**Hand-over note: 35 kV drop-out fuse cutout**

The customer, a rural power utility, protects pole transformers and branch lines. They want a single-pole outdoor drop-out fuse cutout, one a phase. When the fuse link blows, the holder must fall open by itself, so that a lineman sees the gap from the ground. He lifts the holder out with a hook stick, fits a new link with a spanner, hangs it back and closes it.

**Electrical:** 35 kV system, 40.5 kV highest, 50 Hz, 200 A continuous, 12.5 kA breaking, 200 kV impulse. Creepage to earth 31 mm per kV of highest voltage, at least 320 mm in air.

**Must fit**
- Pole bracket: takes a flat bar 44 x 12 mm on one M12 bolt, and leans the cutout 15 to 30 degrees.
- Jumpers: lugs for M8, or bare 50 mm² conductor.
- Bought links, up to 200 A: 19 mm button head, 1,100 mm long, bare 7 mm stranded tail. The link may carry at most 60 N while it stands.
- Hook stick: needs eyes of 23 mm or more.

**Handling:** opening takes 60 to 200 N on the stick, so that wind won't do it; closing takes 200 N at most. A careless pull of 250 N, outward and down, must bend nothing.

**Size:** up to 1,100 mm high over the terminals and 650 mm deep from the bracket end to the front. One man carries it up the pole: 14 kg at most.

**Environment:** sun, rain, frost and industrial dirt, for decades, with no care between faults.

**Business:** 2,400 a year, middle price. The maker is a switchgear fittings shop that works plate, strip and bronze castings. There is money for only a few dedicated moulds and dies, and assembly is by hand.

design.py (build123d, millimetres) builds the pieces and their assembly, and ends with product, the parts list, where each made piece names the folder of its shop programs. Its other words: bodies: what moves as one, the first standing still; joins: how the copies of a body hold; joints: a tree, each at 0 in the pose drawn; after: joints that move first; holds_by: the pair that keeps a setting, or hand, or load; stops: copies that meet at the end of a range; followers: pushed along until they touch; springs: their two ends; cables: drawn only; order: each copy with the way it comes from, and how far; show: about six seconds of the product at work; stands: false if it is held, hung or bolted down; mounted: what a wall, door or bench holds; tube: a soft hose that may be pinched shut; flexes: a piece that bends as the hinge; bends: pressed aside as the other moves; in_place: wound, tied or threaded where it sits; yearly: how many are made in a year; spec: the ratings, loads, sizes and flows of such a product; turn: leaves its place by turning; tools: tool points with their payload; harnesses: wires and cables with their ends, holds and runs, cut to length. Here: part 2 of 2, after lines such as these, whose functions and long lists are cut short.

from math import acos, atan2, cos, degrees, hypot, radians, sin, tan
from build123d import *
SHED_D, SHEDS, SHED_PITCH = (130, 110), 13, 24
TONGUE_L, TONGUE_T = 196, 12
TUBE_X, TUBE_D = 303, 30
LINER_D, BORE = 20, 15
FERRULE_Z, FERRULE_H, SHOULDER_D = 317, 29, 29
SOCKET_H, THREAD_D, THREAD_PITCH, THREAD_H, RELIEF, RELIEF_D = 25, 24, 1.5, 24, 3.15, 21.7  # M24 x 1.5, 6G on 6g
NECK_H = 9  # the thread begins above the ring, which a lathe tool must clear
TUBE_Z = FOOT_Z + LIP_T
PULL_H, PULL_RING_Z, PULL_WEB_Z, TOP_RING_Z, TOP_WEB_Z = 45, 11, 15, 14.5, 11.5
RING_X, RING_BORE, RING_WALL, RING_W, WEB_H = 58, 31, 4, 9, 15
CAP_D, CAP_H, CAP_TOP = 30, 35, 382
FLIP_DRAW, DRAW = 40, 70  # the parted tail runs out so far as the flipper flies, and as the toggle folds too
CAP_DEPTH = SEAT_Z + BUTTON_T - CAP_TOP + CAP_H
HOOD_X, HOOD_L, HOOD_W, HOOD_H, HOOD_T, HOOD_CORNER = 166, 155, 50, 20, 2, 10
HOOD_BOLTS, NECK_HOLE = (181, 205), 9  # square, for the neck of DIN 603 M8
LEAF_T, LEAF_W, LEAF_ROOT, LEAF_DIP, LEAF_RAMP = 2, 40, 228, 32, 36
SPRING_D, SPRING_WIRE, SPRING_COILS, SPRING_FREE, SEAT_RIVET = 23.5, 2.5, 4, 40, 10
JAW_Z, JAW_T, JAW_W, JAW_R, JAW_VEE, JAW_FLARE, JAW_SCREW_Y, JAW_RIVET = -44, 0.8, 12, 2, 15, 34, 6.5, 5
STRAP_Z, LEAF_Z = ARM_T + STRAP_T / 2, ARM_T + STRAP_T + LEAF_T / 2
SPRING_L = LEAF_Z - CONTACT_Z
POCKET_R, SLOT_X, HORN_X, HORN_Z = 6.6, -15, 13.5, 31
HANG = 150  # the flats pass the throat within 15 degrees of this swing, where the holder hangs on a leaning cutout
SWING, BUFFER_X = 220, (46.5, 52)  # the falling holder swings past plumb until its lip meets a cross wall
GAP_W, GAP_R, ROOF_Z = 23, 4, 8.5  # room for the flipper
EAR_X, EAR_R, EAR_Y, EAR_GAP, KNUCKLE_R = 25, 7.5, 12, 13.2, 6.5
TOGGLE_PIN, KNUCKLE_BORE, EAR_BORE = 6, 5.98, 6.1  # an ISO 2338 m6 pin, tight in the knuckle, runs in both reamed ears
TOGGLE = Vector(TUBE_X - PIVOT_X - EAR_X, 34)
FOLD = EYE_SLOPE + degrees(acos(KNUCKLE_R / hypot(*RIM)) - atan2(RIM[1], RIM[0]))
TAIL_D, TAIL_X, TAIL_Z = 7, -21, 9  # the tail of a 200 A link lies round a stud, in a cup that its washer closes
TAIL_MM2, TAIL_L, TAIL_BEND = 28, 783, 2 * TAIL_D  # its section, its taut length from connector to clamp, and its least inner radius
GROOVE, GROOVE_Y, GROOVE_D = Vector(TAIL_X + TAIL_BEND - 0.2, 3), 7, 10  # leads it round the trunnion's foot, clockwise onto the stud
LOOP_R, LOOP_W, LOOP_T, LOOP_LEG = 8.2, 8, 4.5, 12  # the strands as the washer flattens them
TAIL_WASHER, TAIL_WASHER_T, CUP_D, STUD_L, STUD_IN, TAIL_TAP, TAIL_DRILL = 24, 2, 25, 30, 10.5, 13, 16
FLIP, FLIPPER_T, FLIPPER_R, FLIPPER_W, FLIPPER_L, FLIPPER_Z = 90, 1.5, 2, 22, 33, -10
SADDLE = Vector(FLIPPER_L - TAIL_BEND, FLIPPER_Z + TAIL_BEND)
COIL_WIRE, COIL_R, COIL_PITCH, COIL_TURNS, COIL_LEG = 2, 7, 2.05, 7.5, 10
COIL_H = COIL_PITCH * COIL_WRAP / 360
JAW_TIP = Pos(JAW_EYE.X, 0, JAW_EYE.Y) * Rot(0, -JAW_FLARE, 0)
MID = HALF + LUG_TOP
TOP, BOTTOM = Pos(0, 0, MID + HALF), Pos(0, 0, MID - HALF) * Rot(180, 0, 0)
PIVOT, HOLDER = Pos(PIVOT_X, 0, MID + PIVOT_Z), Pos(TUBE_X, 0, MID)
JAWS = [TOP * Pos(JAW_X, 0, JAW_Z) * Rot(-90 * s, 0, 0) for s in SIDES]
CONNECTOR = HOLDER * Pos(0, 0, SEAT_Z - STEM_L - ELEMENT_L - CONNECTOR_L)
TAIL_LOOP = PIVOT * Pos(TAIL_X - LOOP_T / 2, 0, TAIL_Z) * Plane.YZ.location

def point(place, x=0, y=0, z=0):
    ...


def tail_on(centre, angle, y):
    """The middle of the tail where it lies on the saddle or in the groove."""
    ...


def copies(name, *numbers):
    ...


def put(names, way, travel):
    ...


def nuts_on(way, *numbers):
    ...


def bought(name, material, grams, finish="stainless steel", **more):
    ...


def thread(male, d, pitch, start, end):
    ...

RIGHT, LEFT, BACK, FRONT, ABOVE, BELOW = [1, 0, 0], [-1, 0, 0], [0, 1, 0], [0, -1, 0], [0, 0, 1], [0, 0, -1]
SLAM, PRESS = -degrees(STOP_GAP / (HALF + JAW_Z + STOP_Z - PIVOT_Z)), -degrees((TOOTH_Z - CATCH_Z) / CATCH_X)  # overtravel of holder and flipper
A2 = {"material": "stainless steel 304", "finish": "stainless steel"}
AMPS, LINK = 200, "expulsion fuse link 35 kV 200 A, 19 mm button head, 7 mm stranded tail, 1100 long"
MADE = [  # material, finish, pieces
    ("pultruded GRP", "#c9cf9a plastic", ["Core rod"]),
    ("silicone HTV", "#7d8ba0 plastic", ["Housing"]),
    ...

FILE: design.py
MORE = {"Top ferrule": thread(True, THREAD_D, THREAD_PITCH, FERRULE_H + NECK_H, FERRULE_H + THREAD_H),
        "Cap": thread(False, THREAD_D, THREAD_PITCH, 0, CAP_DEPTH - RELIEF),
        **{name: {"flexible": True} for name in ("Side jaw", "Jaw spring")},
        **{name: {"set": True} for name in ("End cap", "Centre sleeve")}}

product = {
    "name": "35 kV drop-out fuse cutout",
    "yearly": 2400,
    "pieces": {
        **{name: {"folder": name.lower().replace(" ", "_"), "material": material, "finish": finish, **MORE.get(name, {})}
           for material, finish, names in MADE for name in names},
        "Arm screw": {"bought": "ISO4017 M6x20", **A2},
        "Terminal bolt": {"bought": "ISO4017 M8x30", **A2},
        "Hinge bolt": {"bought": "ISO4017 M8x40", **A2},
        "Jaw screw": {"bought": "ISO4017 M4x25", **A2},
        "Jaw nut": {"bought": "ISO10511 M4", **A2},
        "Nut": {"bought": "ISO4032 M8", **A2, "material": "stainless steel 316"},  # A4, waxed against galling
        "Tail stud": {"bought": f"ROD M8x{STUD_L}", **A2},  # set with thread locker
        "Seat rivet": {"bought": f"RIVET {SEAT_RIVET}x{HOOD_T}", **A2},
        "Arcing rivet": {"bought": f"RIVET {JAW_RIVET}x{JAW_T}", "material": "copper", "finish": "silver"},
        "Toggle pin": {"bought": f"ISO2338 {TOGGLE_PIN}x{2 * EAR_Y}", **A2},
        "Washer": bought("plain washer M8, 8.4 x 18 x 1.5, A2", "stainless steel 304", 2.4),
        "Tail washer": bought("large washer ISO7093 M8, 24 x 2, A2", "stainless steel 304", 6.2),
        "Arm washer": bought("conical spring washer M6, DIN 6796, 6.4 x 14 x 1.5, stainless", "stainless spring steel 301", 1.4),
        "Conical washer": bought("conical spring washer M8, DIN 6796, 8.4 x 18 x 2, stainless", "stainless spring steel 301", 3.1),
        "Hood bolt": bought("carriage bolt M8 x 40, DIN 603, A2-70", "stainless steel 304", 20, **thread(True, 8, 1.25, -40, -18)),
        "Cross pin": bought("slotted spring pin ISO 8752 3 x 24, stainless", "stainless spring steel 301", 0.8, flexible=True),
        "Flipper pin": bought("slotted spring pin ISO 8752 4 x 40, stainless", "stainless spring steel 301", 2.4, flexible=True),
        "Fuse link": bought(LINK, "copper", 40, "tin"),
        "Link element": bought(LINK, "copper", 20, "tin"),
        "Tail loop": bought("end of the fuse link's own stranded tail", "copper", 13, "tin")},
    "bodies": {  # the cap and the tail's nut also unscrew for a new link
        "frame": ["Mounting tongue-1"],
        "trunnion": ["Trunnion-1", "Toggle pin-1", "Tail stud-1", "Tail loop-1", "Tail washer-1", "Conical washer-8", "Nut-8",
                     "Flipper pin-1", "Spring arbor-1", "Flipper spring-1"],
        "tube": ["Fuse tube-1", "Liner-1", "Top ferrule-1", "Pull sleeve-1", "Bottom ferrule-1", *copies("Cross pin", 1, 2, 3),
                 "Fuse link-1", "Cap-1"],
        "element": ["Link element-1"],
        "flipper": ["Flipper-1"],
        "leaf": ["Contact leaf-1"]},
    "joins": [
        ["Mounting tongue-1", "Centre sleeve-1", "weld"], ["Guide hooks-1", "Upper arm-1", "weld"],  # MIG fillets
        *[[name, "Core rod-1", "crimp"] for name in ("Centre sleeve-1", "End cap-1", "End cap-2")],
        *[["Housing-1", name, "overmould"] for name in ("Core rod-1", "Centre sleeve-1", "Mounting tongue-1", "End cap-1", "End cap-2")],
        # The shell is wound on the liner and cured with it; the collars are bonded with epoxy, the pull sleeve hard against the top ferrule
        *[[name, "Fuse tube-1", "glue"] for name in ("Liner-1", "Top ferrule-1", "Pull sleeve-1", "Bottom ferrule-1")],
        ["Cross pin-1", "Bottom ferrule-1", "press"], ["Cross pin-2", "Pull sleeve-1", "press"], ["Cross pin-3", "Top ferrule-1", "press"],
        ["Flipper pin-1", "Trunnion-1", "press"], ["Toggle pin-1", "Trunnion-1", "press"]],
    "joints": [
        # The leaf's socket holds it at 0 only; elsewhere it falls and hangs plumb, and at HANG it lifts out
        {"name": "swing", "type": "hinge", "on": "frame", "moves": "trunnion", "at": point(PIVOT), "axis": BACK,
         "range": [SLAM, SWING], "holds_by": ["Contact leaf-1", "Cap-1"]},
        # The element keeps this at 0 until it melts; gas and flipper then draw the tail, and a heavy fault throws it right out
        {"name": "draw", "type": "slide", "on": "tube", "moves": "element", "at": point(CONNECTOR), "axis": BELOW,
         "range": [0, DRAW], "holds_by": "load"},
        # The tail holds the flipper, and that latches the toggle, until the element melts; the toggle then folds in step with the swing
        {"name": "toggle", "type": "hinge", "on": "trunnion", "moves": "tube", "at": point(PIVOT, TOGGLE.X, 0, TOGGLE.Y),
         "axis": FRONT, "range": [0, FOLD], "after": {"draw": DRAW, "swing": 75, "flip": FLIP}, "holds_by": "load"},
        {"name": "flip", "type": "hinge", "on": "trunnion", "moves": "flipper", "at": point(PIVOT), "axis": BACK,
         "range": [PRESS, FLIP], "after": {"draw": FLIP_DRAW}, "holds_by": "load"},
        # The leaf's root stays clamped and only its free length bends; arms and rod take half of this travel
        {"name": "lift", "type": "hinge", "on": "frame", "moves": "leaf", "at": point(TOP, sum(HOOD_BOLTS) / 2, 0, LEAF_Z), "axis": FRONT,
         "range": [-3.5, 1.5], "flexes": "Contact leaf-1"}],
    "stops": [
        {"joint": "swing", "at": SLAM, "between": ["Cap-1", "Cap stop-1"]},
        {"joint": "swing", "at": SWING, "between": ["Bottom ferrule-1", "Hinge-1"]},
        *[{"joint": "toggle", "at": a, "between": ["Bottom ferrule-1", "Trunnion-1"]} for a in (0, FOLD)],
        {"joint": "flip", "at": PRESS, "between": ["Flipper-1", "Bottom ferrule-1"]},
        {"joint": "flip", "at": FLIP, "between": ["Flipper-1", "Trunnion-1"]}],
    "followers": [{"joint": "lift", "between": ["Contact leaf-1", "Cap-1"], "toward": -1}],
    "bends": [[jaw, name] for jaw in copies("Side jaw", 1, 2) for name in ("Cap-1", "Top ferrule-1")],
    "springs": [
        {"copy": "Contact spring-1", "from": ["leaf", point(HOLDER, z=CAP_TOP + LEAF_T)],
         "to": ["frame", point(HOLDER, z=CAP_TOP + LEAF_T + SPRING_L)]},
        {"copy": "Flipper spring-1", "from": ["trunnion", point(PIVOT, COIL_LEG, COIL_H / 2, ROOF_Z)],
         "to": ["flipper", point(PIVOT, COIL_LEG, -COIL_H / 2, FLIPPER_Z + FLIPPER_T)]}],
    # The link's own tail is the only wire; the line's and the load's jumpers are bolted to the two lugs on the pole
    "harnesses": [{
        "name": "Link tail", "after": "Fuse link-1",
        "ends": {
            "link": {"on": "Link element-1", "by": "lead", "at": point(CONNECTOR), "out": BELOW},
            # The bare end drops through the tube, is pulled taut over the pressed flipper, laid round the stud, clamped and trimmed
            "clamp": {"on": "Tail stud-1", "drawn": "Tail loop-1", "by": "screw", "fitted_in_place": True, "after": "Tail loop-1",
                      "at": point(TAIL_LOOP, LOOP_R, -LOOP_LEG, (LOOP_T - TAIL_D) / 2), "out": [3, 0, -5]}},
        "runs": [["link", TAIL_L, point(HOLDER, (TAIL_D - BORE) / 2, 0, TUBE_Z), tail_on(SADDLE, -20, 1), tail_on(SADDLE, -70, 2),
                  tail_on(GROOVE, -90, GROOVE_Y), tail_on(GROOVE, -135, GROOVE_Y), "clamp"]],
        "cables": [{"kind": f"{TAIL_MM2} mm2 bare tinned copper flex rope, grey", "d": TAIL_D, "from": "link", "to": "clamp",
                    "cores": [["LOAD", "1", "1", "silver", AMPS]]}]}],
    "order": [
        {"put": ["Centre sleeve-1"]}, put("Mounting tongue-1", LEFT, 30), put("Core rod-1", ABOVE, 450),
        put("End cap-1", ABOVE, 60), put("End cap-2", BELOW, 60), {"put": ["Housing-1"], "in_place": "poured"},  # injected
        {"group": "upper", "steps": [
            {"put": ["Upper arm-1"]}, put("Guide hooks-1", RIGHT, 30), put("Jaw spring-1", RIGHT, 80), put("Upper strap-1", ABOVE, 80),
            *[step for n in (1, 2) for step in (
                {"group": f"jaw {n}", "steps": [{"put": [f"Side jaw-{n}"]},
                                                put(f"Arcing rivet-{n}", list((JAWS[n - 1] * JAW_TIP).z_axis.direction), 15)]},
                put(f"@jaw {n}", ABOVE, 80))],
            put("Cap stop-1", ABOVE, 80), {"put": copies("Jaw screw", 1, 2), "path": [[26, 0, 0], [0, 0, -50]]},
            put(copies("Jaw nut", 1, 2), LEFT, 15)]},
        put("@upper", ABOVE, 100), put(copies("Arm washer", 1, 2, 3, 4), ABOVE, 100), put(copies("Arm screw", 1, 2, 3, 4), ABOVE, 100),
        put("Lower arm-1", BELOW, 20), put("Lower strap-1", BELOW, 20),
        put(copies("Arm washer", 5, 6, 7, 8), BELOW, 100), put(copies("Arm screw", 5, 6, 7, 8), BELOW, 100),
        put("Hinge contact-1", BELOW, 30), {"put": ["Backing spring-1"], "path": [[-3, 0, -3], [0, 0, -80]]},
        put("Hinge-1", BELOW, 90), put("Hinge bolt-1", BELOW, 100), *nuts_on(ABOVE, 7),
        put(copies("Clamp plate", 1, 2), LEFT, 50), put(copies("Terminal bolt", 1, 2, 3, 4), LEFT, 50), *nuts_on(RIGHT, 1, 2, 3, 4),
        {"group": "holder", "steps": [
            {"put": ["Liner-1"]}, {"put": ["Fuse tube-1"], "in_place": "wound"}, put("Pull sleeve-1", ABOVE, 80),
            put("Top ferrule-1", ABOVE, 30), put("Bottom ferrule-1", BELOW, 50), put(copies("Cross pin", 1, 2, 3), FRONT, 40),
            put("Trunnion-1", LEFT, 50), put("Toggle pin-1", FRONT, 40), put("Tail stud-1", LEFT, 30),
            {"group": "flipper", "steps": [{"put": ["Spring arbor-1"]}, put("Flipper spring-1", FRONT, 25), put("Flipper-1", BELOW, 30)]},
            put("@flipper", BELOW, 40), put("Flipper pin-1", FRONT, 75),
            put(["Fuse link-1", "Link element-1"], ABOVE, 200), put("Cap-1", ABOVE, 35),
            *[put(name, LEFT, 30) for name in ("Tail loop-1", "Tail washer-1", "Conical washer-8", "Nut-8")]]},
        {"put": ["@holder"], "turn": {"at": point(PIVOT), "axis": BACK, "angle": HANG},
         "path": [[SLOT_X / 2, 0, -SLOT_X / 2], [-SLOT_X / 3, 0, HORN_Z + 1], [160, 0, 0]]},  # down the horns, the tail clear of the bridge
        put("Contact leaf-1", ABOVE, 40), put("Contact spring-1", ABOVE, 40),
        {"group": "hood", "steps": [{"put": ["Hood-1"]}, put("Seat rivet-1", ABOVE, 15)]},
        put("@hood", ABOVE, 40), put(copies("Hood bolt", 1, 2), ABOVE, 50), *nuts_on(BELOW, 5, 6)],
    "show": [
        {"move": {"draw": FLIP_DRAW, "flip": FLIP}, "seconds": 0.5},
        {"move": {"swing": 12, "toggle": 12.4, "draw": FLIP_DRAW + 7}, "seconds": 0.4, "steady": True},
        {"move": {"swing": FOLD - 1.5, "toggle": FOLD, "draw": DRAW}, "seconds": 0.7, "steady": True},
        {"move": {"swing": 175, "toggle": 0}, "seconds": 1.8},
        {"move": {"draw": 0, "flip": 0}, "seconds": 0.8},
        {"move": {"swing": 0}, "seconds": 1.8}],
    "stands": False,
    "mounted": ["Mounting tongue-1"],
    "spec": {
        "volts": 35000, "amps": AMPS, "hz": 50, "ka": 12.5, "bil_kv": 200, "watts_lost": 45, "cooling": "AN", "grams": 12000,
        "size": [TONGUE_L + TUBE_X + RING_X + RING_BORE / 2 + RING_WALL, SHED_D[0], 2 * MID],
        "mates": [*[[name, "stud M8"] for name in copies("Terminal bolt", 1, 2, 3, 4)],
                  ["Mounting tongue-1", "pole bracket"], ["Top ferrule-1", "button-head link"]],
        "swap": {"pull": ABOVE, "grip": "Trunnion-1", "release": "swing", "live": False, "tools": True},
        "loads": [{"on": "Pull sleeve-1", "newtons": 250, "way": [1, 0, -1], "at": point(HOLDER, RING_X, 0, FERRULE_Z - PULL_H + PULL_RING_Z)}]},
}
